**Hand-over after the visit: strawberry-picking robot**

An agricultural research institute wants a battery-driven wheeled base with a robot arm that picks strawberries and sees what it picks. Its own staff and partner growers will run picking trials with it, 30 machines a year. They will change tools, add instruments and do their own repairs.

**Where it works**
- In growing tunnels, on trodden soil and concrete, among wet leaves, dust and spray: IP54.
- Base at most 1,200 mm long, 600 mm wide going straight, and 550 mm high without the arm.
- Hoses and stakes 110 mm high must pass beneath it, between the wheels.
- With the arm folded in, it turns at the row's end inside a 3.2 m circle. The rear wheels should keep to the front wheels' tracks.
- 1 m/s on the flat, and ramps of 1 in 5.
- At most 95 kg ready to run, for the institute's van lift.
- Four hours of picking on a charge.

**What the arm must do**
- Carry 5 kg at its tool face, the tool included.
- Reach 550 mm from shoulder to tool face, and get round a stem without moving the base.
- Hold berries 25 to 45 mm across without bruising them.

**What it must fit**
- The institute's tools: six M4 screws on a 49 mm circle.
- Its depth camera: 90 x 25 x 25 mm, two M3 threads 45 mm apart, USB-C. It must see the berry as the hand closes in.
- Its instrument plates: M6 threads on the deck.

**Safety and service**
- An emergency stop to IEC 60947-5-5 ends all motion while the computer goes on logging. Releasing it must start nothing.
- Battery and electronics can be reached with the arm in place.

We are a small machine-building shop. We can't make press tools or casting dies for this run, and one fitter assembles each machine with hand tools and a bench press.

## Design

**Turning without losing the body**

I start with the turn, because it fixes the shape of the base. Skid steering needs no joint, but it scrubs the soil at every row end. Steered front wheels roll cleanly, but they need room. A 370 x 96 mm tyre turned 30° reaches 185 sin 30° + 48 cos 30° = 134 mm inward from its centre. With a 430 mm track, that leaves a body about 160 mm wide between the front wheels.

So I split the base into two bodies, each on a rigid axle, and steer by folding them about an upright pivot midway. Both axles lie 312 mm from it, so in a steady turn the rear wheels follow the front ones. The tubs can be 320 mm wide. At 30° of fold the turning radius is 312 / tan 15° = 1,164 mm, and the deck's corner sweeps 1,448 mm: a 2.9 m circle.

Should the pivot also let the bodies roll against each other? Only 5° of roll moves the deck's edge, 270 mm out, by 24 mm, and the decks would need gaps to match. I leave roll out and keep a 3 mm gap round the pivot. The price is that a wheel can hang free on rough ground.

That gives the pivot its load case: 95 kg on two diagonal wheels, 466 N each. The roll moment is 466 N x 0.215 m = 100 N m. Two 32008 taper roller bearings, 56 mm between centres, share it as 100 / 0.056 = 1,790 N each, which is little for their size. The 42CrMo4 kingpin is 40 mm thick with a 22 mm bore for the harness. Its section modulus is 5,700 mm³, so the stress is 17.5 MPa.

Folding on the spot rolls the wheels against soft soil: about 0.15 x 233 N x 0.215 m x 2 = 15 N m. A self-locking worm motor gives 20 N m, and a 62 to 18 tooth gear pair makes that 69 N m at 21°/s. Rubber buffers stop the fold just past 30°.

**Wheels and tubs**

On a 1 in 5 ramp of soft soil, 95 kg needs about 183 N for the slope and 137 N for rolling. That is 320 x 0.185 / 4 = 15 N m per wheel. I buy four 200 W gearmotors, rated 25 N m and 50 N m at peak, with power-off brakes. At 60 rpm they give 1.16 m/s. If only two wheels grip, each needs 30 N m, so the motors then work above their rating.

Each wheel has its own spindle in two 6205 bearings, so the gearbox carries torque alone. The carriers hang in a tunnel across each tub. Their M8 bolts pull on 10 mm steel bars that reach the tunnel's bends, so the walls take the load and not the 2 mm roof.

Thirty machines a year suit laser-cut, folded and welded 5052 aluminium: 2 mm for the skins, 6 mm for floor plates and deck frames. The bends replace many seams. The arm stands on a fixed strip of deck, bolted through to the frame, and the lid between that strip and the pivot comes off alone. The battery lies under the rear lid. An arm strip in front and a bridge plate behind carry the M6 threads.

**Seven joints with the wires inside**

Six axes can place the hand, but then only a few elbow positions remain, and a stem may be in each of them. A seventh lets the elbow swing while the hand stays still. From shoulder to tool face the links measure 256 + 210 + 144 = 610 mm.

With the arm level and 5 kg at the tool face, and my estimates of the link masses:

| Joint | Load + links | Rated |
|---|---|---|
| Shoulder | 30 + 13 = 43 N m | 60 |
| Elbow | 17 + 4 = 21 N m | 30 |
| Wrist pitch | 7.1 + 0.6 = 7.7 N m | 10 |

The first three roll joints see at most what the pitch joint after them sees, and the last one only what the tool carries off its axis, so three cartridge sizes serve all seven: two large, two medium, three small. Each holds a frameless motor, a 100:1 strain wave set and a crossed roller bearing. A planetary gearbox with 5 arcminutes of play would let the tool face move 0.9 mm at 610 mm, and the usual kind has no hollow centre. Here the power, CAN and camera leads run through the middle, where leaves can't catch them.

When power fails, a sprung pin drops into a bronze star that slips under disc springs, so the reducer can bear a stop from speed. In the large joint, 146 N x 0.12 x 2 faces x 12.85 mm = 0.45 N m. Without the reducer's friction, the shoulder's load puts 0.43 N m on the rotor. That is enough, but only just. An arm that sinks with 5 kg can crush a hand, so every joint's brake needs stronger disc springs, to hold 1.5 times its load at that friction; whether the reducers bear the harder stop has to be worked out. That reserve is missed so far: the model below doesn't have these springs yet, and it can't be released without them.

The six links between foot and tool flange are curved and hollow. Milling can't reach that inner room, and die casting needs a die. I sand-cast them in A356, heat-treat them to T6 and machine only the joint ends.

**Holding a berry**

A motor-driven jaw needs force control to spare the fruit. I use three silicone fingers that curl under 80 kPa and open under suction. At 0.05 N m over 33 mm each tip presses with about 1.5 N. Slots in the palm set the gap between relaxed fingers from 26 to 55 mm. The pump, valves and board sit in a 70 mm square box, so only short electric leads run outside the wrist.

The camera stands to the side on a 3 mm arm of 5052 sheet, whose outer part is folded up by 25° to turn the camera toward the fingertips. Its lens lies 116 mm from the hand's axis. From there its line to the point between the fingertips passes the palm's edge by about 2 mm. A berry deeper in the hand is partly hidden.

**Stopping, but still logging**

The battery holds 25.6 V x 40 Ah = 1,024 Wh. The stop button has two contacts, and each drops a relay and one of two contactors in series. These cut drives and arm, and the computer is fed ahead of them. The relays pull in again only at the key's start position. Two brake choppers take the braking current once the contactors are open. Four cables cross between the bodies through the kingpin, over a 3 mm guard pan.

**Putting it together**

1. Weld and coat the tubs.
2. Set the pivot's bearings with the lock nut, bolt the pivot into the front body and add steering gear and tongue.
3. Fit the axles and the front body's electrics, then join the bodies with six M8 screws.
4. Fit the rear body's electrics, the deck plates and the lids.
5. Build the joint cartridges on the bench and the arm from the foot outward.
6. Leak-test the gripper on the bench and hang it on with two radial screws.

A lid comes off with ten screws. With its joint cartridge on the bench, a driver board comes off once its encoder ring is loosened and three motor wires are unsoldered.

**Checked against the brief**

- Length: met, 1,089 mm with the key in its switch. Width: met, 540 mm. Height: met, 498 mm over the rear bridge.
- Clearance: met, 128 mm under the axle carriers.
- Turning circle: met, 2.9 m. Rear wheels in the front tracks: met in a steady turn; how far they stray while the fold changes has to be worked out.
- Speed: met, 1.16 m/s. Ramp: met with four wheels gripping; with two, only on peak torque, and how long the motors bear those 30 N m has to be settled with their maker before release.
- Mass: I budgeted 72 kg. The pieces add up to about 83 kg, mostly through heavier wheel drives. Either is under 95 kg; to be confirmed on the scales.
- Four hours: to be tested. At an assumed 200 W the battery lasts 5.1 h.
- Payload: met at the tool face. The wrist allows the 5 kg to be centred no more than about 45 mm beyond it, and there the brakes of shoulder and elbow need their reducers' friction to hold. The picking hand is far lighter.
- Reach: met, 610 mm. Round a stem: the seventh axis allows it; to be tested among plants.
- Berry size: met with the slots set to suit, 26 to 55 mm between relaxed fingers. Whether one setting takes mixed berries of 25 to 45 mm has to be tried. Bruising: to be tested.
- Camera: the fit is met, sight in depth isn't shown. Between the fingertips the berry lies atan(116 / 161) - 25° = 11° off the camera's axis and √(116² + 161²) = 198 mm from its lens. Many stereo cameras measure depth only from 0.2 or 0.3 m, so I ask the institute for its camera's least range; if that is longer, the camera's arm must change. Cameras of this size usually see about 29° to that side in depth and 21° in colour. On a flat arm the berry would lie atan(135 / 194) = 35° off, and its middle would leave the colour picture over the last 135 / tan 21° - 194 = 158 mm.
- Tool face and M6 threads: met, six M4 on 49 mm, and four M6 in front and eight behind.
- Emergency stop, logging and restart: met by the circuit; to be proved on the first machine, with the stronger brake springs in. The ground round the button must be yellow, and the model's cup is still white.
- IP54: open. The lever splice, the camera's plug and the gripper box's wall slots have no seals in the model; they need them, and then the machine is to be tested.
- Battery and electronics with the arm in place: met in the base. The hole below the arm's controller is 76 mm wide and lets its 74 mm board through; with 70 mm the foot would have to come off. Changing the controller through it has to be tried from under the open front lid. Missed for the driver boards, which come out only with their joints. For these I ask the institute: is a spare joint cartridge, swapped in whole, good enough?
- Thirty a year without press tools or casting dies: met. One fitter with hand tools and a bench press: planned so, to be shown on the first build.

Three weak spots remain. The arm's joints have limits in software only, with no hard stops. An arm that overruns them can hit or trap someone, so the base joint and the three pitch joints need rubber-faced stops that bear a hit at full speed and are soft enough to spare the reducers from the rotors' momentum; the base joint may lose a few degrees to its own. That need is missed: the stops' size and stiffness have to be worked out, the model doesn't have them yet, and it can't be released without them. The last joint turns ±360° and twists its leads hardest, so they are wear parts; a twisting test must set their life before release. Everything at rated power draws (800 + 720 + 100 + 25) / 25.6 = 64 A through a 60 A fuse, so the software must hold the whole machine to 1,200 W, which draws 47 A.

design.py (build123d, millimetres) builds the pieces and their assembly, and ends with product, the parts list, where each made piece names the folder of its shop programs. Its other words: bodies: what moves as one, the first standing still; joins: how the copies of a body hold; joints: a tree, each at 0 in the pose drawn; couples: gears, screws, belts and cables; rolls: how it runs on the floor; cables: drawn only; order: each copy with the way it comes from, and how far; show: about six seconds of the product at work; along: threaded on before the wire is fixed; yearly: how many are made in a year; spec: the ratings, loads, sizes and flows of such a product; drives: what moves each axis; tools: tool points with their payload. Part 1 of 5:

FILE: design.py
"""Strawberry picker: articulated four-wheel base, seven-axis arm, soft gripper and depth camera."""

import functools
import math
from dataclasses import dataclass

from build123d import *


# ---------------------------------------------------------------- bodies
# A body is drawn with the steering pivot on x = y = 0 and its outer end toward +y.
SHEET, BEND_R = 2, 2
DECK_Z, DECK_X, END_Y, CORNER_Y = 480, 270, 524, 112
TUB_X, TUB_Z, CHIN_Z, WING_Z = 160, 242, 309, 417
TAPER = 20  # of the nose, the wings, the ears and the chin
SKIRT_Z = WING_Z + (DECK_X - TUB_X) * math.tan(math.radians(TAPER))
LID_T, SEAT_T, FRAME_T, FRAME_W = 3, 2, 6, 26
FOAM_T, GASKET_W = 3, 8  # squeezed to the seat's thickness
PLATE_T = LID_T + SEAT_T
RIM_Z = DECK_Z - PLATE_T
AXLE_Y, AXLE_Z, TRACK = 312, 185, 430
TUNNEL_HALF, TUNNEL_Z = 97, 303
HATCH_Y, ARM_LOBE_R, TAB_R, ARM_HOLE = 370, 70, 14, 76  # the frame reaches in under the arm and under each lid screw
DRUM_R, DRUM_GAP = 76, 3
DRUM_MOUTH, COLLAR_ARC = 90, 118.3  # degrees: the mouth lets the pinion in, and the collar shuts the rear body
KEEL_T, KEEL_LIFT = 6, 4  # the front keel lies higher and clears the tongue
NUT_BAR_X, NUT_BAR_T, CARRIER_BOLT_Y = 110, 10, 70
TRAY_T, TRAY_X, TRAY_Y0, TRAY_Y1, TRAY_SCREW_Y = 3, 150, 186, 368, (-50, 40)
TRAY_Z = TUNNEL_Z + SHEET + NUT_BAR_T
STRIP_T, STRIP_X, STRIP_Y0, STRIP_Y1, STRIP_CORNER_Y = 10, 268, 396, 503, 481
BLOCK_X, BLOCK_CORNER, BRIDGE_X, BRIDGE_T = 166, (258, 476), 200, 8
LID_SCREWS = [(side * 248, 124) for side in (1, -1)]
NOSE_TAB, SIDE_TAB, BACK_ROW = (100, 128), (228, 255), [(75, 387), (225, 387)]
FLUSH_SCREWS = [(side * x, y) for side in (1, -1) for x, y in (NOSE_TAB, SIDE_TAB, *BACK_ROW)]
STRIP_SCREWS = [(side * 238, y) for side in (1, -1) for y in (410, 462)]
ROW_SCREWS = [(52 - 63 * k, 436) for k in range(4)]
SPARE_AT, SPARE_PCD = (-184, 438), 80
BRIDGE_SCREWS = [(side * 182, y) for side in (1, -1) for y in (412, 462)]
BRIDGE_HOLES = [(x, y) for x in (-140, -70, 70, 140) for y in (426, 478)]
CAP_PCD, CAP_SCREWS = 116, 4
CAP_RING_PCD, CAP_RING_SCREWS, CAP_RING_BORE, CAP_BORE = 140, 6, 100, 133  # the ring under the cap, and the frame's hole that lets pivot and gear in
ARM_AT, ARM_PCD, ARM_BOLT_ANGLES = (154, 428), 94, (45, 135, 225, 315)
DOWEL = (4, 12)  # two under the arm's foot and two under the steering bracket
DOWEL_SEAT, DOWEL_SLOT = DOWEL[0] + 0.02, 5  # one of each pair slides into a reamed hole, the other into a slot of this length
PANEL_Z, STOP_Z, STOP_CUP, STOP_FLUTES = 442, 444, (44, 13), 12
STOP_X, KEY_X, PORT_X, CHARGE_X, SONAR_X, LAMP_X = 74, 6, -33, -85, 134, 177
PORT_SCREWS, CHARGE_SCREWS = [(x, y) for x in (-9.5, 9.5) for y in (-12, 12)], ((20, 0), (-20, 0))  # D-size port: 19 x 24
PANEL_PLAY, KEY_EYE_Z, KEY_RING = 0.4, 23, (15, 1.2)

# ---------------------------------------------------------------- wheels (z runs outward along the axle)
TYRE_R, TYRE_HALF, TREAD, TREAD_PAIRS = 185, 48, 7, 18
RIM_T = 1.5
RIM_DISH = [(20, RIM_T), (88, RIM_T), (98, 14), (99.5, 29), (110, 32), (112, 38)]  # 8 inch rim: bead seat 203
RIM_BOLT_PCD, RIM_SLOT_R, HUB_PCD, HUB_D, HUB_PILOT, HUB_PLATE_T, VALVE_D = 154, 60, 58, 76, 40, 4, 8
CARRIER_X, CARRIER_T, CARRIER_HALF, DRIVE_PCD = 155, 6, 85, 90
WHEEL_BEARING, WHEEL_SEATS, WHEEL_BOSS = (25, 52, 15), (153, 182), 62  # 6205
SPINDLE_END, SPINDLE_STEP, SPINDLE_D, WHEEL_KEY, WHEEL_KEY_Z = 107, 147, 24, (8, 7, 25), 126

# ---------------------------------------------------------------- steering pivot
KEEL_TOP = TUB_Z + KEEL_LIFT + KEEL_T
PIVOT_BEARING, PIVOT_SEATS = (40, 68, 19), (259, 315)  # 32008
PIVOT_PCD, KINGPIN_PCD, KINGPIN_FLANGE, KINGPIN_BORE = 116, 56, 74, 22
TONGUE_T, TONGUE_SCREWS = 12, [(x, y) for x in (-32, 32) for y in (115, 150, 185)]
STEER_RANGE, BUFFER_R, BUFFER_D, FINGER_HALF = 30, 104, 20, 12
MODULE, GEAR_TEETH, PINION_TEETH, GEAR_Z, GEAR_W, GEAR_BORE, PINION_BORE = 2, 62, 18, 364, 16, 36, 14
PINION_Y = MODULE * (GEAR_TEETH + PINION_TEETH) / 2
GEAR_KEY, PINION_KEY, KEY_Z = (10, 8, 22), (5, 5, 22), 366
HOUSING_R, HOUSING_TOP, BRACKET_T, BRACKET_PCD, BRACKET_END = 46, 341, 8, 80, 128
BRACKET_TOP, WORM_PILOT = HOUSING_TOP + BRACKET_T, (25, 5)
PIVOT_SEAL, PIVOT_SEAL_Z, PIVOT_GLAND = (70, 2.5), 251.5, (70.2, 74.4, 3.3)  # O-ring, and its groove's root, bore and width
WORM_SCREWS = [(x, PINION_Y + y) for x in (-28, 28) for y in (-6, 38)]
RING_Z, RING_H, PINION_HUB_Z = 346, 8, 352
READER_SCREWS, READER_H, BUFFER_ANGLE, BUFFER_H = [(-9, 50), (9, 50)], 7, 45, 14
GROMMET_AT, MOTOR_HOLE_X, MOTOR_HOLE_Z, MOTOR_CABLE = (-76, 96), 70, 276, 9
GUARD_ENDS, GUARD_HALF, GUARD_Z, GUARD_T, GUARD_WALL = (-42, 160), 40, 197, 3, 32  # the pan under the harness
GUARD_POSTS = {"Tongue": [(45, -26)], "Keel": [(146, -26), (146, 26)]}
HARNESS_HOLE, HARNESS = 30, [(5.5, 4, 4), (5.5, 4, -4), (4, -4, 4), (4, -4, -4)]  # each cable's size and place in a plug


# ---------------------------------------------------------------- arm
@dataclass(frozen=True)
class Size:
    """One size of joint cartridge. z = 0 is the seam between two links, and the output looks toward +z."""

    name: str
    d: float  # over the cartridge
    roller: tuple  # crossed roller bearing: bore, outside, width
    seal: tuple  # lip seal: bore, outside, width
    frame: int  # size of the strain wave set
    pcd: float  # of the circular spline
    cup: tuple  # flexspline: diameter, length, boss thickness
    spline_w: float
    out: tuple  # flexspline screws: thread, length, circle
    dowel: tuple  # three between flexspline and flange: diameter, length, circle
    bolt: float  # length of the M3 that tie the cartridge
    screws: int  # in each ring of M3
    motor: tuple  # stator outside, stator bore, rotor bore, stack, end winding
    ball: tuple  # rotor bearings: bore, outside, width
    tube: float  # cable tube
    seam: float  # pitch joint: the seam lies so far to the ear's side
    ear: float  # thickness of the ear
    nose: float  # radius on the barrel's end
    torque: tuple  # rated, peak
    speed: float
    clutch: tuple  # the brake's disc springs: outside, bore, thickness, how many are nested, free and fitted height
    star: tuple  # the brake's star: radii of its journal, root and tip
    phase: float  # over each motor lead: 2.5, 1.5 or 0.75 mm2 in PTFE
    way: float  # pitch joint: width of the cable way through the ear

    r = property(lambda s: s.d / 2)
    skin = property(lambda s: s.r + LINK_WALL)
    pilot = property(lambda s: s.pcd / 2 - 2.5)
    roller_z = property(lambda s: -1 - s.roller[2])
    spline_z = property(lambda s: s.roller_z - s.cup[1])
    ball_z = property(lambda s: s.spline_z - 2 - s.ball[2])
    stack_z = property(lambda s: s.ball_z + COIL_RECESS - 0.5 - s.motor[4] - s.motor[3])
    case_z = property(lambda s: s.stack_z - s.motor[4] - 0.5 - SEAT_SPIGOT)
    seat_z = property(lambda s: s.case_z - 2.5)
    rear_z = property(lambda s: s.seat_z + 1.5)
    spring_z = property(lambda s: s.seat_z - 0.3)
    washer_z = property(lambda s: s.spring_z - s.clutch[5])
    washer = property(lambda s: round(s.washer_z - s.star_z - STAR_T, 2))
    star_z = property(lambda s: s.seat_z - (SOLENOID_H + STAR_T) / 2)
    pilot_ball = property(lambda s: TAIL_BEARINGS[s.tube])
    shaft_z = property(lambda s: s.encoder_z + s.pilot_ball[2] + 0.3)
    encoder_z = property(lambda s: s.board_z + ENCODER_GAP)
    board_z = property(lambda s: s.seat_z - BRAKE_ROOM)
    back_z = property(lambda s: s.board_z - BOARD_T)
    tail_z = property(lambda s: s.back_z - ENCODER_GAP - ENCODER_T)
    depth = property(lambda s: 2.5 - s.seat_z)  # of the link's bore
    journal = property(lambda s: s.clutch[1] - 0.1)  # of springs and washer, on the brake hub
    out_floor = property(lambda s: s.out[1] + s.roller_z - s.cup[2])
    seat_pcd = property(lambda s: (s.d + s.motor[0]) / 2)
    ear_pcd = property(lambda s: s.d - 14)
    barrel = property(lambda s: TAIL_ROOM + CAST_WALL - s.seat_z - s.seam)
    lead = property(lambda s: (s.motor[0] + s.motor[1]) / 4)
    plug = property(lambda s: s.skin - s.nose - 1)
    studs = property(lambda s: [30 + k * 360 // s.screws for k in range(s.screws)])  # angles of the screws through tube and ear
    ties = property(lambda s: [a + 180 // s.screws for a in s.studs])  # and of those between them
    key = property(lambda s: 30 + 90 / s.screws)  # and of the pins that clock housing and flange


LARGE = Size("large", 70, (30, 55, 10), (40, 47, 4), 20, 62, (51, 17, 5), 8, (4, 20, 21), (4, 12, 23), 35, 12, (60, 42, 28, 16, 3.5), (15, 24, 5), 10, 19, 25, 17, (60, 120), 180,
             (27.7, 17.3, 0.4, 2, 1.4, 1), (11.5, 14.2, 16), 2.4, 19)
MEDIUM = Size("medium", 60, (25, 41, 8), (30, 37, 4), 17, 54, (43, 15, 5), 7, (4, 16, 17.5), (3, 10, 19), 30, 6, (50, 35, 24, 12, 3.5), (15, 24, 5), 10, 14, 24, 14, (30, 60), 225,
              (27.7, 17.3, 0.4, 1, 1, 0.6), (11.5, 14.2, 16), 2, 13.2)
SMALL = Size("small", 50, (20, 36, 8), (25, 32, 4), 14, 44, (35.5, 13, 4), 6, (3, 16, 14), (2.5, 8, 15), 28, 6, (42, 28, 19, 8, 3), (12, 21, 5), 8, 11, 23, 11, (10, 25), 225,
             (25.7, 14.3, 0.4, 1, 0.9, 0.6), (7.6, 13.1, 14.9), 1.5, 13.2)
SIZES = [LARGE, LARGE, MEDIUM, MEDIUM, SMALL, SMALL, SMALL]
RATIO = 100
LENGTHS = [240.5, 0, 256, 0, 210, 0, 144]  # along the arm, from each axis to the next
SEAMS = {1: 137, 3: 153, 5: 123, 7: 112}  # of each roll joint, from the foot's sole or the pitch axis before it
LIMITS = [178, 130, 178, 135, 178, 128, 360]
POSE = [81, 29, 3, -92, 168, 103, -14]  # from upright
LINK_WALL, CAST_WALL, NECK_WALL, STOCK, PRINT, SEAM_GAP, FIT = 4, 3.5, 4.3, 1.8, 12, 0.25, 0.04
BAND_Z, BAND_W, BAND_DEPTH, BAND_T, BAND_STRETCH = 7.5, 6, 1, 1.2, 0.8
FLANGE_TOP, EAR_WEB, EAR_ROUND, CAP_T, EAR_HOLE = 11, 3, 4.5, 1.5, 26
EAR_SPAN = 23  # the least between the two screws beside an ear's cable way
BLANKING_SCREW = (3, 5)  # a roll joint has no ear, and these shut the ear's holes in its flange
STOP_RIM, STOP_PLAY, STOP_DEPTH, SEAL_TOP = 1.5, 0.1, 2, 3.4  # the retainer's rim, the link's shoulder for it, and its own shoulder for the seal
CLOCK_PIN, PIN_OUT, PIN_PLAY, HOUSING_PIN_Z, FLANGE_PIN_Z = (2, 5), 1, 0.05, 4.2, 6.6
STAR_T, STAR_TEETH, STAR_HALF, BRAKE_PIN, HUB_FLAT = 1.6, 4, 12, 3, 0.6
SOLENOID_W, SOLENOID_H, SOLENOID_NOSE, SOLENOID_RIM, PIN_GAP = 9, 7.6, 2, 1.4, 0.3  # the solenoid ends so far inside the cartridge's outline, and its pin so far off the star
ENCODER_D, ENCODER_BORE, ENCODER_T, ENCODER_GAP, ENCODER_CHIP_R = 30, 17, 1.5, 1.3, 11.25  # iC-MU nonius disc, 0.4 over its chip
RING_HUB, RING_SCREWS = (2, 2.4), (45, 135)  # the output ring's hub: wall and height; its two set screws
TAIL_BEARINGS, TUBE_STOP = {10: (10, 15, 3), 8: (8, 12, 3.5)}, 1  # 6700 and MR128 under the cable tube's tail; the flange's shoulder for its other end
STANDOFF, BOARD_T, TUBE_WALL, COIL_RECESS, SEAT_SPIGOT, TUBE_SEAL = 7, 1.2, 0.5, 2, 1, (2, 3)
BRAKE_ROOM, TAIL_ROOM, PLUG_LEDGE = 9, 19, 2  # behind the brake seat: to the board, and to a barrel's cast end; the barrel plug's seat
NIP = 0.1  # hub and seat are so much shorter than the roller bearing that they clamp
BOARD_R, BOARD_HOLE, BOARD_PCD, BOARD_ANGLES = 23, 11, 38, (60, 180, 300)
SEAT_ANGLES, SOLENOID_AT, SOLENOID_SCREWS, BRAKE_SOCKET_AT, LEAD_ANGLES, PHASE_R = (30, 150, 270), 120, (99, 141), 78, (212, 240, 268), 19.4
# The arm's leads: diameter, place in the cable tube, and where they reach and leave the driver board
LEADS = {"plus": (2.4, (-0.7, 1.7), (15, 12.3), (18, 7)), "minus": (2.4, (-0.7, -1.7), (15, -12.3), (18, -7)), "CAN": (1.6, (1, 0.3), (19, 0), (19, 2.8)), "USB": (2.2, (-2.2, 0), (19, -2.8), (19, -2.8))}
TOOL_LEAD_D, TOOL_PAD, LOOP_R, LANE = 2.2, (19, -2.8), 7.7, 1.25  # the last joint's fused pair; the leads' slack loops, and half the step between two leads
LEAD_H, LEAD_CREST, LEAD_BRIDGE = 7.8, 13.5, (3, 3.2, 6, 8.7, 7.2)  # the leads' arch over the board: height and radius; the bridge's width, underside, deck, comb and half the comb's length
COMB_NIP, RING_ROOM, HEAD_ROOM = 0.2, 0.7, 4.6  # a seat's mouth is so much narrower than its lead; the bridge's room beside the encoder ring, and across a screw's head
INLINE_PLUGS, PLUG_PITCH = {"power": (19, 4.4, 4.4), "signal": (12, 5, 3), "USB": (14, 5, 5)}, 6  # mated length, width and height: each passes the cable tubes; between two that lie side by side
XT60_PITCH = 7.2
FOOT_R, FOOT_SOLE, FOOT_WAIST, FOOT_TOP, FLUTE_D, FLUTE_MOUTH = 53.5, 8, (44, 60), 120, 10.5, (10, 2.5)
FOOT_LEDGE, FOOT_CELLAR, CONTROLLER_R, CONTROLLER_PCD, CONTROLLER_HOLE = (27, 24, 32), 39, 37, 62, 19
CONTROLLER_SOCKETS = {"24 V in": (26.5, 4), "bus power": (-11, 20), "bus CAN": (-15, 9.5), "RS-485": (-30, 8), "Ethernet": (-4, -30), "fuse": (10, 19), "run": (-23.5, 18.5)}
PORT_BLOCK, PORT_BLOCK_Y, PORT_BLOCK_Z, PORT_BLOCK_SCREWS = (28, 48, 14), 39, 52, (-13, 16)
TOOL_PCD, TOOL_SOCKET = 49, (132, 19)  # six M4; the socket's angle and its height over the seam
TOOL_ROOM = 21.4  # radius of the room for the leads' slack
SOCKET_PITCH, SOCKET_SPOT = 1, (12, 0.8)  # M8 panel sockets of IEC 61076-2-104: M8 x 1, on a spot face

# Rows of the links: place along the link, half width, the two sides across it, fullness.
NECKS = {
    1: [(-103.25, 39, -39, 39, 2), (-86, 39, -39, 39, 2), (-80, 36.5, -35, 39.2, 2), (-73, 31, -20, 40, 2.1), (-64, 27, -7, 42, 2.2), (-50, 27.5, -1.5, 48.5, 2.3), (-34, 32.5, -1.5, 55, 2.4), (-17, 37, -2, 57, 2.5), (0, 38, -2, 57.5, 2.5)],
    3: [(-102.75, 34, -34, 34, 2), (-87, 34, -34, 34, 2), (-80, 32, -30, 35.5, 2), (-72, 28, -16, 38.5, 2.1), (-60, 24, -3, 43.5, 2.2), (-45, 24.5, 3, 50, 2.3), (-30, 28, 3.5, 54.5, 2.4), (-15, 32, 3, 55, 2.5), (0, 33, 3, 55, 2.5)],
    5: [(-86.75, 29, -29, 29, 2), (-71, 29, -29, 29, 2), (-65, 27, -25, 30.5, 2), (-59, 23, -13, 33.5, 2.1), (-50, 20, -1, 38.5, 2.2), (-38, 20.5, 5, 45, 2.3), (-26, 23.5, 6, 50.5, 2.4), (-13, 27, 5.5, 51, 2.5), (0, 28, 5.5, 51.5, 2.5)],
    2: [(0, 37.5, -43, -20.3, 3), (22, 35, -43, -20.3, 3), (42, 30, -41.5, -20, 2.8), (54, 28, -39.5, -13, 2.5), (65, 29, -37.5, 6, 2.2), (75, 32, -35.5, 26, 2), (84, 33.7, -34.4, 33, 2), (94, 34, -34, 34, 2), (152.75, 34, -34, 34, 2)],
    4: [(0, 32.5, -37, -15.3, 3), (19, 30, -37, -15.3, 3), (36, 25, -35.5, -15, 2.8), (45, 23.5, -34, -9, 2.5), (53, 24.5, -32, 6, 2.2), (61, 27, -30.3, 22, 2), (68, 28.7, -29.4, 28, 2), (77, 29, -29, 29, 2), (122.75, 29, -29, 29, 2)],
    6: [(0, 27.5, -33, -12.3, 3), (16, 26, -33, -12.3, 3), (30, 23, -32.3, -12, 2.8), (37, 23, -31.5, -4, 2.5), (43, 25, -30.6, 10, 2.2), (49, 27.5, -29.8, 23.5, 2), (55, 28.8, -29.2, 28.3, 2), (63, 29, -29, 29, 2), (111.75, 29, -29, 29, 2)],
}
BLENDS = {1: 9, 3: 9, 5: 9, 2: 7, 4: 5, 6: 3}  # from each neck into its barrel or ear

# ---------------------------------------------------------------- gripper (z runs from the tool flange toward the fingers)
ADAPTER_D, ADAPTER_H, ADAPTER_PCD, ARM_T = 62, 16, 24, 3
BOX, BOX_PLATE, BOX_H, POST, POST_ROUND, WALL_T, WALL_INSET, SLOT_DEPTH = 70, 4, 110, 12, 6, 2, 1, 2.5
BOX_Z = ADAPTER_H + ARM_T + BOX_PLATE
FLOOR_Z = BOX_Z + BOX_H
POST_AT = BOX / 2 - POST / 2 - 0.5
PILLAR_D, PILLAR_H, PALM_T, PALM_R, FINGER_R, FINGER_ANGLES, PILLAR_ANGLES = 6.5, 45, 3, 46, 27, (-60, 60, 180), (0, 120, 240)
PALM_Z = FLOOR_Z + BOX_PLATE + PILLAR_H
HOLDER_H, FINGER_L, FINGER_ROOT, FINGER_SWING, RIB_PITCH = 20, 33, (16, 6), 20, 7
PUMP_SCREWS = [(x, z) for x in (-10, 18) for z in (33, 83)]
VALVES, VALVE_SCREWS, VALVE_BARBS, PUMP_BARB_Z = [(-7, 19), (7, 19)], (-5, 5), (8, 13), 62
AIR_PORT_Z, MANIFOLD_PORTS, FITTING_H, WALL_PAD = 8, (0, 135, 180), 14, (1, 1.5)  # the foam under the walls: fitted, free
LEAD_SOCKET, PUMP_SOCKET, VALVE_SOCKETS, GAUGE_AT = (-13.5, 12), (0, -18), [(18, -6), (18, 6)], (-14, -14)  # on the gripper board
CAMERA_SOCKET, CAMERA_FEED_HOLE = (11, 0), 8  # on that board's back, and the way to it through camera arm and box top
GLAND_AT, GLAND_D = (2, 25), 12
CAMERA, CAMERA_X, CAMERA_SKEW, CAMERA_SCREWS, ARM_END = (90, 25, 25), 135, 5, 45, 156
CAMERA_FOLD, CAMERA_TILT = 50, 25  # the camera's arm is folded up here, toward the fingertips; its other lengths are those of the flat blank
CAMERA_LEAD_D, LEAD_WAY, LEAD_BUSH_D, LEAD_BUSH_AT = LEADS["USB"][0], 12, 4, 12  # the lead's bore, and its channel's width and angle
USB_AT, USB_SHELL = (29, 8), (8.3, 2.5, 6.5)  # the camera's USB-C socket
SPIGOT_D, SPIGOT_H, SPIGOT_SINK, SPIGOT_SCREWS = 36, 10, 3, (72, 252)  # the gripper comes off the adapter by two screws
SPLICE_AT, SPLICE_LEAN = (-48, 54, 70), 48

# ---------------------------------------------------------------- electrics: size, place, screw pitch
UNITS = {
    "Fuse block": ((108, 46, 34), (0, 162), (98, 0)),
    "Brake chopper": ((68, 56, 40), (118, 176), (58, 40)),
    "Wheel drive": ((124, 78, 36), (-84, 228), (114, 60)),
    "Arm converter": ((84, 74, 46), (26, 228), (74, 50)),
    "Steering drive": ((70, 76, 28), (111, 228), (60, 56)),
    "Computer": ((124, 92, 52), (-84, 320), (114, 70)),
    "Contactor": ((52, 30, 46), (118, 290), (42, 0)),
    "Fuse holder": ((66, 28, 30), (112, 160), (56, 0)),
}
SECOND_CONTACTOR, SECOND_CHOPPER, REAR_DRIVE_AT = (118, 336), (-118, 176), (0, 168)
SAFETY_BOARD, SAFETY_AT, SAFETY_PITCH = (100, 76), (38, 324), (92, 68)
BATTERY, BATTERY_Y, STRAP_W, STRAP_Y, STRAP_SCREW_X = (236, 168, 150), 282, 25, (-50, 50), 135

PITCH = {2: 0.4, 2.5: 0.45, 3: 0.5, 4: 0.7, 5: 0.8, 6: 1, 8: 1.25}
CLEAR = {2: 2.4, 2.5: 2.9, 3: 3.4, 4: 4.5, 5: 5.5, 6: 6.6, 8: 9}
SINK = {3: 5.6, 4: 8.96, 5: 11.2, 8: 17.92}  # heads: DIN 965 M3, ISO 10642 from M4


# ================================================================ features
def sin(a):
    return math.sin(math.radians(a))


def cos(a):
    return math.cos(math.radians(a))


def tan(a):
    return math.tan(math.radians(a))


def polar(r, a):
    return r * cos(a), r * sin(a)


def circle_of(pcd, count, first=0):
    return [polar(pcd / 2, first + k * 360 / count) for k in range(count)]


def on_top(points, z):
    """Mouths of holes in a face that looks up."""
    return [Pos(x, y, z) for x, y in points]


def underneath(points, z):
    return [Pos(x, y, z) * Rot(180, 0, 0) for x, y in points]


def around(r, z, angles):
    """Mouths of radial holes."""
    return [Rot(0, 0, a) * Pos(r, 0, z) * Rot(0, 90, 0) for a in angles]


def note(p, kind, **what):
    """Keeps a feature with the piece, for its programs."""
    p.__dict__.setdefault("features", []).append({"kind": kind, **what})


def finished(p):
    part = p.part
    part.features = getattr(p, "features", [])
    return part


def outline(points, radius=0):
    """A face through the points; a third number is that corner's radius."""
    corners, path = [Vector(q[0], q[1]) for q in points], []
    for k, q in enumerate(points):
        r, here = q[2] if len(q) > 2 else radius, corners[k]
        back, on = (corners[k - 1] - here).normalized(), (corners[(k + 1) % len(points)] - here).normalized()
        half = back.get_angle(on) / 2
        path.append([here + back * (r / tan(half)), here + (back + on).normalized() * (r / sin(half) - r), here + on * (r / tan(half))] if r else [here])
    edges = []
    for last, this in zip(path[-1:] + path, path):
        if (this[0] - last[-1]).length > 1e-6:
            edges.append(Edge.make_line(last[-1], this[0]))
        if len(this) == 3:
            edges.append(Edge.make_three_point_arc(*this))
    face = Face(Wire(edges))
    return face if face.normal_at().Z > 0 else -face


def broken(points, edge):
    """The section with its square outside corners chamfered."""
    turning = sum(a[0] * b[1] - b[0] * a[1] for a, b in zip(points, points[1:] + points[:1]))
    points, out = points if turning > 0 else points[::-1], []
    for k, q in enumerate(points):
        here = Vector(q[0], q[1])
        back, on = Vector(*points[k - 1][:2]) - here, Vector(*points[(k + 1) % len(points)][:2]) - here
        if edge and len(q) == 2 and q[0] > 0 and on.cross(back).Z > 0 and abs(back.get_angle(on) - 90) < 1 and min(back.length, on.length) > 2.9 * edge:
            out += [tuple(here + way.normalized() * edge)[:2] for way in (back, on)]
        else:
            out.append(q)
    return out


def spun(points, edge=0, at=Location()):
    """A solid of revolution about z, from (radius, z) points."""
    return at * Solid.revolve(Plane.XZ * outline(broken(points, edge)), 360, Axis.Z)


def turn(p, points, edge=0.3):
    """Revolves a section of (radius, z) points, with lead-in chamfers."""
    section = outline(broken(points, edge))
    revolve(Plane.XZ * section, Axis.Z)
    note(p, "turn", section=section)


def groove(p, r0, r1, z0, z1):
    revolve(Plane.XZ * outline([(r0, z0), (r1 + 1, z0), (r1 + 1, z1), (r0, z1)]), Axis.Z, mode=Mode.SUBTRACT)
    note(p, "groove", r0=r0, r1=r1, z0=z0, z1=z1)


def drill(p, mouths, d, depth, tap=False, blind=False, sink=0, ream=False, flat=False, over=0.5, pitch=None):
    """Holes from the mouths down their -z. A tapped hole is drawn at its major diameter."""
    pitch = (pitch or PITCH[d]) if tap else 0
    core, deep = d - pitch, depth + 3 * pitch * blind
    head = [(0, over), (sink / 2 + over, over), (d / 2, (d - sink) / 2)] if sink else [(0, over), (d / 2, over)]
    foot = [(d / 2, -depth), *([(core / 2, -depth), (core / 2, -deep)] if tap else []), (0, -deep - (0 if flat else 0.3 * core))] if blind else [(d / 2, -depth - 0.5), (0, -depth - 0.5)]
    bit = spun(head + foot)
    add([mouth * bit for mouth in mouths], mode=Mode.SUBTRACT)
    note(p, "holes", mouths=mouths, d=d, core=core, depth=depth, deep=deep, tap=tap, pitch=pitch, blind=blind, sink=sink, ream=ream, flat=flat)


def tapped(p, mouths, m, depth, blind=False, over=0.5, pitch=None):
    drill(p, mouths, m, depth, tap=True, blind=blind, over=over, pitch=pitch)


def sunk(p, mouths, m, depth, over=0.5):
    drill(p, mouths, CLEAR[m], depth, sink=SINK[m], over=over)


def dowel_seats(p, mouths, depth, blind=False):
    """A reamed hole that places the piece, and a slot that clocks it. The slot points at the hole, and takes up the scatter of the dowels' distance."""
    drill(p, mouths[:1], DOWEL_SEAT, depth, blind=blind, ream=True)
    frame = Plane(mouths[1].position, x_dir=mouths[0].position - mouths[1].position, z_dir=Plane(mouths[1]).z_dir)
    with BuildSketch(frame) as slot:
        SlotOverall(DOWEL_SLOT, DOWEL_SEAT)
    extrude(slot.sketch, -depth, mode=Mode.SUBTRACT)
    note(p, "dowel slot", at=frame.location, depth=depth, blind=blind)


def keyway(p, key, r, z):
    """A closed keyway in the +x side of a shaft."""
    width, height, length = key
    floor = r - round(0.6 * height)
    with BuildSketch(Plane.YZ.offset(floor)) as slot:
        with Locations((0, z)):
            SlotOverall(length, width, rotation=90)
    extrude(slot.sketch, height, mode=Mode.SUBTRACT)
    note(p, "keyway", width=width, length=length, floor=floor, r=r, z=z)


def key_top(key, r):
    return r - round(0.6 * key[1]) + key[1] + 0.3


def hub_keyway(p, key, r, z0, z1):
    extrude(Pos(0, 0, z0) * outline([(0, -key[0] / 2), (key_top(key, r), -key[0] / 2), (key_top(key, r), key[0] / 2), (0, key[0] / 2)]), z1 - z0, mode=Mode.SUBTRACT)
    note(p, "broach", width=key[0], to=key_top(key, r), z0=z0, z1=z1)


def disc(d, at=(0, 0)):
    return Pos(*at) * Face(Wire.make_circle(d / 2))


def oblong(x0, x1, y0, y1, radius=0):
    return outline([(x0, y0), (x1, y0), (x1, y1), (x0, y1)], radius)


def pierced(face, *cuts):
    return face.cut(*cuts).faces()[0]


def mirrored(half):
    """An outline from its +x half."""
    return half + [(-q[0], *q[1:]) for q in half[::-1]]


def k_factor(t, r):
    return 0.38 if r <= t else 0.43 if r <= 3 * t else 0.5


def allowance(angle, t, r):
    return math.radians(abs(angle)) * (r + k_factor(t, r) * t)


def setback(angle, t, r):
    """From the corner of a sheet's underside to the start of the bend; positive angles fold up."""
    return (r + t * (angle > 0)) * tan(abs(angle) / 2)


def shift(angle, t, r):
    """From that corner to the middle of the bend, in the flat."""
    return setback(angle, t, r) - allowance(angle, t, r) / 2


def sheet(p, flat, t, bends=(), r=BEND_R):
    """Extrudes a blank and folds it. A bend is (point on its line, way toward the flange, angle); the outermost comes first."""
    solid = Solid.extrude(flat, (0, 0, t))
    for at, way, angle in bends:
        way, zone = Vector(*way), allowance(angle, t, r)
        start = Vector(*at) - way * (zone / 2)
        near, far = Plane(start, z_dir=way), Plane(start + way * zone, z_dir=way)
        hinge = Axis(start + Vector(0, 0, t + r if angle > 0 else -r), way.cross(Vector(0, 0, 1 if angle > 0 else -1)))
        base = solid.split(near, Keep.BOTTOM).solids()
        flange = [(Pos(way * -zone) * s).rotate(hinge, abs(angle)) for s in solid.split(far, Keep.TOP).solids()]
        roots = [f for s in flange for f in s.faces() if f.geom_type == GeomType.PLANE and abs(near.to_local_coords(f.rotate(hinge, -abs(angle)).center()).Z) < 1e-5]
        solid = base[0].fuse(*base[1:], *flange, *[Solid.revolve(f.rotate(hinge, -abs(angle)), abs(angle), hinge) for f in roots], tol=1e-5).solids()[0]
    add(solid)
    note(p, "sheet", flat=flat, t=t, bends=list(bends), r=r)


def ring(bore, outside, z0, z1, edge=0.3):
    with BuildPart() as p:
        turn(p, [(bore / 2, z0), (outside / 2, z0), (outside / 2, z1), (bore / 2, z1)], edge)
    return finished(p)


def plate(flat, t):
    with BuildPart() as p:
        sheet(p, flat, t)
    return finished(p)


def block(x0, x1, y0, y1, z0, z1, radius=0, mode=Mode.ADD):
    extrude(Pos(0, 0, z0) * oblong(x0, x1, y0, y1, radius), z1 - z0, mode=mode)


def peg(d, z0, z1, at=Location(), mode=Mode.ADD):
    add(at * Pos(0, 0, z0) * Solid.make_cylinder(d / 2, z1 - z0), mode=mode)


def hexagon(flats, z0, z1, mode=Mode.ADD):
    extrude(Pos(0, 0, z0) * outline(circle_of(flats / cos(30), 6)), z1 - z0, mode=mode)


# ================================================================ bodies
def nose_y(x, inset=0):
    return CORNER_Y - (DECK_X - x) * tan(TAPER) + inset / cos(TAPER)


def ear_y(x, inset=0):
    return END_Y - (x - TUB_X) * tan(TAPER) - inset / cos(TAPER)


WING_RUN = (DECK_X - TUB_X) / cos(TAPER)
CHIN_Y = END_Y - (CHIN_Z - TUB_Z) * tan(TAPER) - SHEET / cos(TAPER)


def make_side(hand):
    """Wall, wing and skirt. The blank's x runs along the body and its y upward from the tub's bottom."""
    bend = 90 - TAPER
    zone = allowance(bend, SHEET, BEND_R) / 2 + 0.1
    root = WING_Z - TUB_Z - shift(-bend, SHEET, BEND_R)
    edge = root + WING_RUN - shift(-bend, SHEET, BEND_R) - shift(bend, SHEET, BEND_R)
    top = edge + RIM_Z - SKIRT_Z - shift(bend, SHEET, BEND_R)
    stations = [(TUB_X + 1.5, root - zone), (TUB_X + 1.5, root + zone), (DECK_X, edge - zone), (DECK_X, top)]
    arch = [(AXLE_Y - TUNNEL_HALF, 0), (AXLE_Y - TUNNEL_HALF, TUNNEL_Z - TUB_Z, BEND_R), (AXLE_Y + TUNNEL_HALF, TUNNEL_Z - TUB_Z, BEND_R), (AXLE_Y + TUNNEL_HALF, 0)]
    points = [(nose_y(TUB_X, SHEET), 0), *arch, (CHIN_Y, 0), (END_Y - SHEET, CHIN_Z - TUB_Z + 0.5, 3), *[(ear_y(x, SHEET), s) for x, s in stations], *[(nose_y(x, SHEET), s) for x, s in stations[::-1]]]
    with BuildPart() as p:
        sheet(p, outline([(-hand * q[0], *q[1:]) for q in points]), SHEET, [((0, edge), (0, 1), bend), ((0, root), (0, 1), -bend)])
    return finished(p)


LAMP_RUN = (LAMP_X - TUB_X) / cos(TAPER)


def make_end_panel(front):
    """Face, two ears and chin. The blank's y is the height above the ground."""
    lost = shift(TAPER, SHEET, BEND_R)
    ear, chin, half = TUB_X - lost, CHIN_Z + lost, TUB_X - 0.8
    tip, low = ear + WING_RUN - lost, chin - (CHIN_Z - TUB_Z) / cos(TAPER) + lost
    cuts = [disc(d, (side * x, PANEL_Z)) for side in (1, -1) for d, x in ((18 + PANEL_PLAY, SONAR_X), (16 + PANEL_PLAY, ear + LAMP_RUN - lost))]
    if front:
        cuts += [disc(STOP_CUP[0], (STOP_X, STOP_Z)), disc(22 + PANEL_PLAY, (KEY_X, PANEL_Z)), disc(24, (PORT_X, PANEL_Z)), disc(26, (CHARGE_X, PANEL_Z))]
        cuts += [disc(CLEAR[3], (PORT_X + x, PANEL_Z - z)) for x, z in PORT_SCREWS] + [disc(CLEAR[3], (CHARGE_X + x, PANEL_Z)) for x, _ in CHARGE_SCREWS]
    flat = pierced(outline(mirrored([(half, low), (half, WING_Z - 0.5), (TUB_X + 1, WING_Z - 0.5), (tip, SKIRT_Z), (tip, RIM_Z)])), *cuts)
    with BuildPart() as p:
        sheet(p, flat, SHEET, [((ear, 0), (1, 0), TAPER), ((-ear, 0), (-1, 0), TAPER), ((0, chin), (0, -1), TAPER)])
    return finished(p)


def make_nose_plate(front):
    """Closes wall and wing toward the pivot, up to the drum in front and the collar behind. The blank's x ends at the deck's corner."""
    aside, along = CORNER_Y * cos(TAPER) - DECK_X * sin(TAPER), DECK_X * cos(TAPER) + CORNER_Y * sin(TAPER)
    inner = math.sqrt((DRUM_R + DRUM_GAP * (not front)) ** 2 - aside**2) - along
    return plate(outline([(inner, TUB_Z), (-WING_RUN, TUB_Z), (-WING_RUN, WING_Z), (0, SKIRT_Z), (0, RIM_Z), (inner, RIM_Z)]), SHEET)


def make_tunnel():
    """Roof and walls of the axle tunnel, with the floor beyond it."""
    down, up, depth, half = shift(-90, SHEET, BEND_R), shift(90, SHEET, BEND_R), TUNNEL_Z - TUB_Z, TUB_X - SHEET
    wall = TUNNEL_HALF - down
    floor = wall + depth - down - up
    cuts = [disc(CLEAR[8], (side * NUT_BAR_X, y)) for side in (1, -1) for y in (-CARRIER_BOLT_Y, CARRIER_BOLT_Y)]
    cuts += [disc(14, (side * MOTOR_HOLE_X, -wall - (TUNNEL_Z - MOTOR_HOLE_Z) + down)) for side in (1, -1)]
    flat = pierced(oblong(-half, half, -wall - depth + down, floor + CHIN_Y + SHEET * sin(TAPER) * tan(TAPER) - AXLE_Y - TUNNEL_HALF - up), *cuts)
    with BuildPart() as p:
        sheet(p, flat, SHEET, [((0, floor), (0, 1), 90), ((0, wall), (0, 1), -90), ((0, -wall), (0, -1), -90)])
    return finished(p)


def keel_outline():
    half = TUB_X - SHEET
    return outline([(0, nose_y(0, SHEET)), *mirrored([(half, nose_y(half, SHEET)), (half, AXLE_Y - TUNNEL_HALF - SHEET)])])


def unit_screws(name, at=None):
    _, place, (dx, dy) = UNITS[name]
    x, y = at or place
    return sorted({(x + sx * dx / 2, y + sy * dy / 2) for sx in (1, -1) for sy in (1, -1)})


KEEL_UNITS = [(name, UNITS[name][1]) for name in ("Fuse block", "Brake chopper")] + [("Brake chopper", SECOND_CHOPPER)]
BUFFERS = [polar(BUFFER_R, 90 + side * BUFFER_ANGLE) for side in (1, -1)]
BRACKET_DOWELS = circle_of(BRACKET_PCD, 2, 30)
GUARD = Rot(0, 0, math.degrees(math.atan2(GROMMET_AT[1], GROMMET_AT[0])))  # its x runs from the kingpin to the rear keel's plug


def guard_posts(under):
    return [tuple((GUARD * Pos(*at)).position)[:2] for at in GUARD_POSTS[under]]


def make_front_keel():
    with BuildPart() as p:
        sheet(p, pierced((keel_outline() + disc(2 * DRUM_R)).faces()[0], disc(84.4)), KEEL_T)
        tapped(p, on_top(circle_of(PIVOT_PCD, 8, 22.5) + BUFFERS, KEEL_T), 6, KEEL_T)
        tapped(p, on_top([q for name, at in KEEL_UNITS for q in unit_screws(name, at)], KEEL_T), 3, KEEL_T)
    return finished(p)


def make_rear_keel():
    with BuildPart() as p:
        sheet(p, pierced(keel_outline(), disc(2 * (DRUM_R + DRUM_GAP)), disc(HARNESS_HOLE, GROMMET_AT)), KEEL_T)
        sunk(p, on_top(TONGUE_SCREWS, KEEL_T), 8, KEEL_T)
        tapped(p, on_top(guard_posts("Keel"), KEEL_T), 6, KEEL_T)
        tapped(p, on_top(unit_screws("Wheel drive", REAR_DRIVE_AT) + unit_screws("Fuse holder"), KEEL_T), 3, KEEL_T)
    return finished(p)


def make_nut_bar():
    """Two nuts and the waist that joins them and carries the tray. Its ends reach the tunnel's bends, so that the walls take the carrier's pull."""
    half = [(8, BEND_R - TUNNEL_HALF, 2), (8, 8 - CARRIER_BOLT_Y, 4), (4, 14 - CARRIER_BOLT_Y, 4)]
    with BuildPart() as p:
        sheet(p, outline(mirrored(half + [(x, -y, r) for x, y, r in half[::-1]])), NUT_BAR_T)
        tapped(p, on_top([(0, -CARRIER_BOLT_Y), (0, CARRIER_BOLT_Y)], NUT_BAR_T), 8, NUT_BAR_T)
        tapped(p, on_top([(0, y) for y in TRAY_SCREW_Y], NUT_BAR_T), 3, NUT_BAR_T)
    return finished(p)


def deck_outline(inset=0, corner=0):
    x = DECK_X - inset
    half = [(x, nose_y(x, inset), corner), (x, ear_y(x, inset), corner), (TUB_X - inset * tan(TAPER / 2), END_Y - inset, 4 * corner)]
    return pierced(outline([(0, nose_y(0, inset)), *mirrored(half)]), disc(2 * (DRUM_R + DRUM_GAP)))


def hatch(more=0):
    """The opening in the deck frame, or a line so far outside it."""
    inset, tab = SHEET + FRAME_W - more, TAB_R - more
    x = DECK_X - inset
    tabs = [oblong(side * NOSE_TAB[0] - tab, side * NOSE_TAB[0] + tab, 0, NOSE_TAB[1] + tab, tab - 1) for side in (1, -1)]
    tabs += [oblong(*sorted((side * (SIDE_TAB[0] - tab), side * DECK_X)), SIDE_TAB[1] - tab, SIDE_TAB[1] + tab, tab - 1) for side in (1, -1)]
    room = outline([(0, nose_y(0, inset)), *mirrored([(x, nose_y(x, inset), 20 + more), (x, HATCH_Y + more, 4 + more)])])
    return pierced(room, disc(2 * (DRUM_R + DRUM_GAP + FRAME_W - more)), disc(2 * (ARM_LOBE_R - more), ARM_AT), *tabs)


def arm_bolts(at=(0, 0)):
    return [(at[0] + x, at[1] + y) for x, y in (polar(ARM_PCD / 2, a) for a in ARM_BOLT_ANGLES)]


def arm_dowels(at=(0, 0)):
    return [(at[0] + x, at[1] + y) for x, y in circle_of(ARM_PCD, 2)]


def make_deck_frame(front):
    """In front it runs on over the drum, and carries the pivot's cap."""
    window = [(215, 408), (215, 476), (155, 498)]
    face = pierced(deck_outline(SHEET, 2), hatch(), outline(mirrored(window)[3:] + [(95, 408), (95, 498)] if front else mirrored(window), 8))
    if front:
        throat = outline([(0, nose_y(0, SHEET)), *mirrored([(TUB_X, nose_y(TUB_X, SHEET)), (TUB_X, TUB_X)])]) & disc(2 * (DRUM_R + DRUM_GAP + 1))
        face = pierced((face + throat + disc(2 * DRUM_R)).faces()[0], disc(CAP_BORE), disc(ARM_HOLE, ARM_AT))
    with BuildPart() as p:
        sheet(p, face, FRAME_T)
        tapped(p, on_top(LID_SCREWS + STRIP_SCREWS + arm_bolts(ARM_AT) * front, FRAME_T), 5, FRAME_T)
        tapped(p, on_top(FLUSH_SCREWS + circle_of(CAP_RING_PCD, CAP_RING_SCREWS, 30) * front, FRAME_T), 3, FRAME_T)
    return finished(p)


def lid_outline(inset, notched):
    """From the pivot to the deck plate, and round the arm's foot."""
    beyond = oblong(-2 * DECK_X, 2 * DECK_X, STRIP_Y0 - 0.5, 2 * END_Y)
    return pierced(deck_outline(inset, 1), beyond, *[disc(2 * FOOT_R + 1, ARM_AT)] * notched, *[disc(CLEAR[5], at) for at in LID_SCREWS])


def make_lid_gasket():
    """Closed-cell foam round the hatch; every screw lies outside it."""
    return plate(pierced(hatch(GASKET_W), hatch()), FOAM_T)


def make_lid_seat():
    """The lid is screwed down onto it, which sets the gasket's squeeze."""
    return plate(pierced(lid_outline(0.3, True), hatch(GASKET_W + 0.5), *[disc(CLEAR[3], at) for at in FLUSH_SCREWS]), SEAT_T)


def make_lid(front):
    with BuildPart() as p:
        sheet(p, lid_outline(0, front), LID_T)
        sunk(p, on_top(FLUSH_SCREWS, LID_T), 3, LID_T)
    return finished(p)


def make_deck_plate(front):
    """The fixed end of the deck: strip and arm are clamped through it to the frame, and stay when the lid comes off."""
    face = pierced(deck_outline(0, 1), oblong(-2 * DECK_X, 2 * DECK_X, -END_Y, STRIP_Y0))
    if front:
        face = pierced((face + disc(2 * FOOT_R, ARM_AT)).faces()[0], disc(ARM_HOLE, ARM_AT))
    with BuildPart() as p:
        sheet(p, pierced(face, *[disc(CLEAR[5], at) for at in STRIP_SCREWS + arm_bolts(ARM_AT) * front]), PLATE_T)
        if front:
            tapped(p, on_top(ROW_SCREWS, PLATE_T), 5, PLATE_T)
    return finished(p)


def make_arm_strip():
    """The bar across the front deck, with a lobe under the arm's foot."""
    bar = outline(mirrored([(STRIP_X, STRIP_Y0, 2), (STRIP_X, STRIP_CORNER_Y, 2), (TUB_X, STRIP_Y1, 10)]))
    with BuildPart() as p:
        sheet(p, pierced((bar + disc(2 * FOOT_R, ARM_AT)).faces()[0], disc(ARM_HOLE, ARM_AT)), STRIP_T)
        sunk(p, on_top(STRIP_SCREWS + ROW_SCREWS, STRIP_T), 5, STRIP_T)
        drill(p, on_top(arm_bolts(ARM_AT), STRIP_T), CLEAR[5], STRIP_T)
        drill(p, on_top(arm_dowels(ARM_AT), STRIP_T), DOWEL[0], DOWEL[1] / 2 + 1, blind=True, ream=True)
        tapped(p, on_top([(SPARE_AT[0] + x, SPARE_AT[1] + y) for x, y in circle_of(SPARE_PCD, 4, 45)], STRIP_T), 6, STRIP_T)
    return finished(p)

def make_rear_block(hand):
    with BuildPart() as p:
        sheet(p, outline([(hand * x, y) for x, y in ((BLOCK_X, STRIP_Y0), (BLOCK_CORNER[0], STRIP_Y0), BLOCK_CORNER, (BLOCK_X, STRIP_Y1 - 2))], 2), STRIP_T)
        sunk(p, on_top([at for at in STRIP_SCREWS if at[0] * hand > 0], STRIP_T), 5, STRIP_T)
        tapped(p, on_top([at for at in BRIDGE_SCREWS if at[0] * hand > 0], STRIP_T), 5, STRIP_T)
    return finished(p)


def make_bridge():
    """The accessory plate over the rear deck."""
    with BuildPart() as p:
        sheet(p, oblong(-BRIDGE_X, BRIDGE_X, STRIP_Y0, STRIP_Y1 - 11, 2), BRIDGE_T)
        sunk(p, on_top(BRIDGE_SCREWS, BRIDGE_T), 5, BRIDGE_T)
        tapped(p, on_top(BRIDGE_HOLES, BRIDGE_T), 6, BRIDGE_T)
    return finished(p)


def make_stop_cup():
    """Sinks the stop button into the panel; z runs into the body. The crown stands 10 proud, and 6 when latched, where the fluted rim still stands 3 out to be turned."""
    bore, depth, hole = STOP_CUP[0] / 2, STOP_CUP[1], (22 + PANEL_PLAY) / 2
    with BuildPart() as p:
        turn(p, [(bore, 0), (bore + SHEET, 0), (bore + SHEET, depth + SHEET), (hole, depth + SHEET), (hole, depth), (bore, depth)])
    return finished(p)


TRAY_SCREWS = [(side * NUT_BAR_X, AXLE_Y + y) for side in (1, -1) for y in TRAY_SCREW_Y]
SAFETY_HOLES = [(sx * SAFETY_PITCH[0] / 2, sy * SAFETY_PITCH[1] / 2) for sx in (1, -1) for sy in (1, -1)]
STRAP_SCREWS = [(side * STRAP_SCREW_X, BATTERY_Y + y) for side in (1, -1) for y in STRAP_Y]
FRONT_UNITS = [(name, UNITS[name][1]) for name in ("Wheel drive", "Arm converter", "Steering drive", "Computer", "Contactor")] + [("Contactor", SECOND_CONTACTOR)]


def make_front_tray():
    with BuildPart() as p:
        sheet(p, oblong(-TRAY_X, TRAY_X, TRAY_Y0, TRAY_Y1, 6), TRAY_T)
        sunk(p, on_top(TRAY_SCREWS, TRAY_T), 3, TRAY_T)
        tapped(p, on_top([q for name, at in FRONT_UNITS for q in unit_screws(name, at)] + [(SAFETY_AT[0] + x, SAFETY_AT[1] + y) for x, y in SAFETY_HOLES], TRAY_T), 3, TRAY_T)
    return finished(p)


def make_rear_tray():
    """Two lips keep the battery from sliding."""
    lip = BATTERY[1] / 2 + 0.5 + TRAY_T - shift(90, TRAY_T, TRAY_T)
    with BuildPart() as p:
        flat = pierced(oblong(-TRAY_X, TRAY_X, BATTERY_Y - lip - 20, BATTERY_Y + lip + 20, 4), oblong(-90, 90, BATTERY_Y - 30, BATTERY_Y + 30, 10))
        sheet(p, flat, TRAY_T, [((0, BATTERY_Y + side * lip), (0, side), 90) for side in (1, -1)], TRAY_T)
        sunk(p, on_top(TRAY_SCREWS, TRAY_T), 3, TRAY_T)
        tapped(p, on_top(STRAP_SCREWS, TRAY_T), 3, TRAY_T)
    return finished(p)


def make_battery_strap():
    down, up, half = shift(-90, SHEET, BEND_R), shift(90, SHEET, BEND_R), BATTERY[0] / 2 + 0.5
    top = half - down
    foot = top + BATTERY[2] + SEAT_T - down - up
    hole = foot + STRAP_SCREW_X - half - up
    flat = pierced(oblong(-hole - 8, hole + 8, -STRAP_W / 2, STRAP_W / 2, 3), disc(3.6, (hole, 0)), disc(3.6, (-hole, 0)))
    with BuildPart() as p:
        sheet(p, flat, SHEET, [((side * at, 0), (side, 0), angle) for at, angle in ((foot, 90), (top, -90)) for side in (1, -1)])
    return finished(p)


def make_battery_pad():
    """Foam under the battery, which the straps squeeze by a third."""
    return plate(oblong(-80, 80, -STRAP_W / 2, STRAP_W / 2, 3), FOAM_T)


def safety_outline():
    w, h = SAFETY_BOARD
    return pierced(oblong(-w / 2, w / 2, -h / 2, h / 2, 2), *[disc(3.2, at) for at in SAFETY_HOLES])


def make_safety_board():
    return plate(safety_outline(), 1.6)


# ================================================================ steering pivot
# Outside radius, first angle, arc and height.
DRUM = DRUM_R, 90 + DRUM_MOUTH / 2, 360 - DRUM_MOUTH, RIM_Z - FRAME_T - KEEL_TOP
COLLAR = DRUM_R + DRUM_GAP + SHEET, 90 - COLLAR_ARC / 2, COLLAR_ARC, RIM_Z - FRAME_T - TUB_Z - KEEL_T


def make_shroud(r, first, arc, height):
    """Rolled wall round the pivot."""
    with BuildPart() as p:
        revolve(Rot(0, 0, first) * Plane.XZ.location * oblong(r - SHEET, r, 0, height), Axis.Z, arc)
    return finished(p)


def make_drum():
    return make_shroud(*DRUM)


def make_collar():
    return make_shroud(*COLLAR)


def make_cap_ring():
    """Lies on the frame, flush with the lids, and takes the cap's screws."""
    with BuildPart() as p:
        sheet(p, pierced(disc(2 * DRUM_R), disc(CAP_RING_BORE)), PLATE_T)
        sunk(p, on_top(circle_of(CAP_RING_PCD, CAP_RING_SCREWS, 30), PLATE_T), 3, PLATE_T)
        tapped(p, on_top(circle_of(CAP_PCD, CAP_SCREWS), PLATE_T), 5, PLATE_T)
    return finished(p)


def make_pivot_cap():
    return plate(pierced(disc(2 * DRUM_R), *[disc(CLEAR[5], at) for at in circle_of(CAP_PCD, CAP_SCREWS)]), SHEET)


def make_pivot_housing():
    seat, width, (low, high) = PIVOT_BEARING[1] / 2 - 0.01, PIVOT_BEARING[2], PIVOT_SEATS
    mouth, flange = PIVOT_GLAND[1] / 2, PIVOT_PCD / 2 + 7.5
    with BuildPart() as p:
        turn(p, [(mouth + 0.7, KEEL_TOP - 5), (42, KEEL_TOP - 5), (42, KEEL_TOP), (flange, KEEL_TOP), (flange, KEEL_TOP + 10), (HOUSING_R, KEEL_TOP + 10), (HOUSING_R, HOUSING_TOP), (seat, HOUSING_TOP), (seat, high),
                 (seat - 3, high), (seat - 3, low + width), (seat, low + width), (seat, low - 1), (mouth, low - 1), (mouth, KEEL_TOP - 3)], 0.5)
        groove(p, HOUSING_R - 5, HOUSING_R, KEEL_TOP + 14, HOUSING_TOP - 18)
        drill(p, underneath(circle_of(PIVOT_PCD, 8, 22.5), KEEL_TOP), CLEAR[6], 10)
        tapped(p, on_top(circle_of(BRACKET_PCD, 6), HOUSING_TOP), 6, 10, blind=True)
        drill(p, on_top(BRACKET_DOWELS, HOUSING_TOP), DOWEL[0], DOWEL[1] / 2 + 1, blind=True, ream=True)
    return finished(p)


NUT_Z, GEAR_TOP = PIVOT_SEATS[1] + PIVOT_BEARING[2], GEAR_Z + GEAR_W


def make_kingpin():
    bore, seat, crest, hub, low = KINGPIN_BORE / 2, PIVOT_BEARING[0] / 2 + 0.005, PIVOT_BEARING[0] / 2, GEAR_BORE / 2 - 0.025, PIVOT_SEATS[0]
    with BuildPart() as p:
        turn(p, [(bore, TUB_Z), (KINGPIN_FLANGE / 2, TUB_Z), (KINGPIN_FLANGE / 2, low - 3), (seat + 4, low - 3), (seat + 4, low), (seat, low), (seat, NUT_Z - 3), (crest, NUT_Z - 1), (crest, RING_Z),
                 (hub, RING_Z), (hub, GEAR_TOP + 6), (bore, GEAR_TOP + 6)], 0.5)
        note(p, "ground", r=seat, z0=low, z1=NUT_Z - 3)
        note(p, "ground", r=hub, z0=RING_Z, z1=GEAR_TOP + 6)
        groove(p, seat - 1.1, seat, NUT_Z - 3.5, NUT_Z - 0.5)  # run-out of the M40 x 1.5 for a KM8 lock nut
        groove(p, 17, hub, GEAR_TOP, GEAR_TOP + 1.85)  # DIN 471 circlip
        groove(p, PIVOT_GLAND[0] / 2, KINGPIN_FLANGE / 2, PIVOT_SEAL_Z - PIVOT_GLAND[2] / 2, PIVOT_SEAL_Z + PIVOT_GLAND[2] / 2)  # O-ring, squeezed 16%
        note(p, "thread", d=PIVOT_BEARING[0], pitch=1.5, z0=NUT_Z - 0.5, z1=RING_Z)
        keyway(p, GEAR_KEY, GEAR_BORE / 2, KEY_Z)
        tapped(p, underneath(circle_of(KINGPIN_PCD, 6), TUB_Z), 8, low - 3 - TUB_Z)
    return finished(p)


def make_tongue():
    """Ties the kingpin to the rear keel; its finger swings between the buffers."""
    half = [(FINGER_HALF, -BUFFER_R - 14, 4), (FINGER_HALF, -62, 10), (46, -28, 30), (46, TONGUE_SCREWS[2][1] + 15, 8)]
    with BuildPart() as p:
        sheet(p, pierced(outline(mirrored(half)), disc(HARNESS_HOLE)), TONGUE_T)
        drill(p, on_top(circle_of(KINGPIN_PCD, 6), TONGUE_T), CLEAR[8], TONGUE_T)
        tapped(p, on_top(TONGUE_SCREWS, TONGUE_T), 8, TONGUE_T)
        tapped(p, on_top(guard_posts("Tongue"), TONGUE_T), 6, TONGUE_T)
    return finished(p)


def make_harness_guard():
    """A pan that keeps stakes and wires off the harness between the bodies; it drains at its open corners."""
    (near, far), zone = GUARD_ENDS, allowance(90, GUARD_T, GUARD_T)
    bend = zone / 2 + 1
    wall = 1 + zone + GUARD_WALL - GUARD_T
    blank = (oblong(near - wall, far + wall, -GUARD_HALF, GUARD_HALF, 3) + oblong(near, far, -GUARD_HALF - wall, GUARD_HALF + wall, 3)).faces()[0]
    bends = [((near - bend, 0), (-1, 0), 90), ((far + bend, 0), (1, 0), 90), *[((0, side * (GUARD_HALF + bend)), (0, side), 90) for side in (1, -1)]]
    with BuildPart() as p:
        sheet(p, pierced(blank, *[disc(CLEAR[6], at) for posts in GUARD_POSTS.values() for at in posts]), GUARD_T, bends, GUARD_T)
    return finished(p)


def tooth_gaps(teeth, backlash=0.1):
    """The gaps of an involute spur gear, with a tooth on +x."""
    pitch = MODULE * teeth / 2
    base, root, tip = pitch * cos(20), pitch - 1.25 * MODULE, pitch + MODULE + 0.3
    involute = lambda r: math.degrees(math.sqrt(max(r * r / base**2 - 1, 0)) - math.acos(min(base / r, 1)))
    half = lambda r: 90 / teeth + math.degrees(backlash / 2 / pitch) - involute(pitch) + involute(r)
    start = max(base, root)
    flanks = [[polar(r, side * half(r)) for r in [start + (tip - start) * (k / 4) ** 1.5 for k in range(5)]] for side in (1, -1)]
    floor = [polar(root, side * half(root)) for side in (1, -1)]
    edges = [Edge.make_spline([Vector(*q) for q in flank]) for flank in flanks] + [Edge.make_line(flanks[0][-1], flanks[1][-1]), Edge.make_line(*floor)]
    gap = Face(Wire(edges + [Edge.make_line(q, flank[0]) for q, flank in zip(floor, flanks) if base > root]))
    return [Rot(0, 0, (k + 0.5) * 360 / teeth) * gap for k in range(teeth)]


def cut_teeth(p, teeth):
    add([Solid.extrude(Pos(0, 0, GEAR_Z) * gap, (0, 0, GEAR_W)) for gap in tooth_gaps(teeth)], mode=Mode.SUBTRACT)
    note(p, "hob", teeth=teeth, module=MODULE, z0=GEAR_Z, z1=GEAR_TOP, backlash=0.1)


def make_steering_gear():
    bore, tip, low = GEAR_BORE / 2, MODULE * (GEAR_TEETH / 2 + 1), RING_Z + RING_H
    with BuildPart() as p:
        turn(p, [(bore, low), (28, low), (28, GEAR_Z), (tip, GEAR_Z), (tip, GEAR_TOP), (bore, GEAR_TOP)], 0.4)
        note(p, "ground", r=bore, z0=low, z1=GEAR_TOP, inside=True)
        drill(p, on_top(circle_of(84, 10, 18), GEAR_TOP), 20, GEAR_W)
        cut_teeth(p, GEAR_TEETH)
        hub_keyway(p, GEAR_KEY, bore, low, GEAR_TOP)
    return finished(p)


def make_steering_pinion():
    bore, tip = PINION_BORE / 2, MODULE * (PINION_TEETH / 2 + 1)
    with BuildPart() as p:
        turn(p, [(bore, PINION_HUB_Z), (14, PINION_HUB_Z), (14, GEAR_Z), (tip, GEAR_Z), (tip, GEAR_TOP), (bore, GEAR_TOP)], 0.4)
        cut_teeth(p, PINION_TEETH)
        hub_keyway(p, PINION_KEY, bore, PINION_HUB_Z, GEAR_TOP)
    return finished(p)
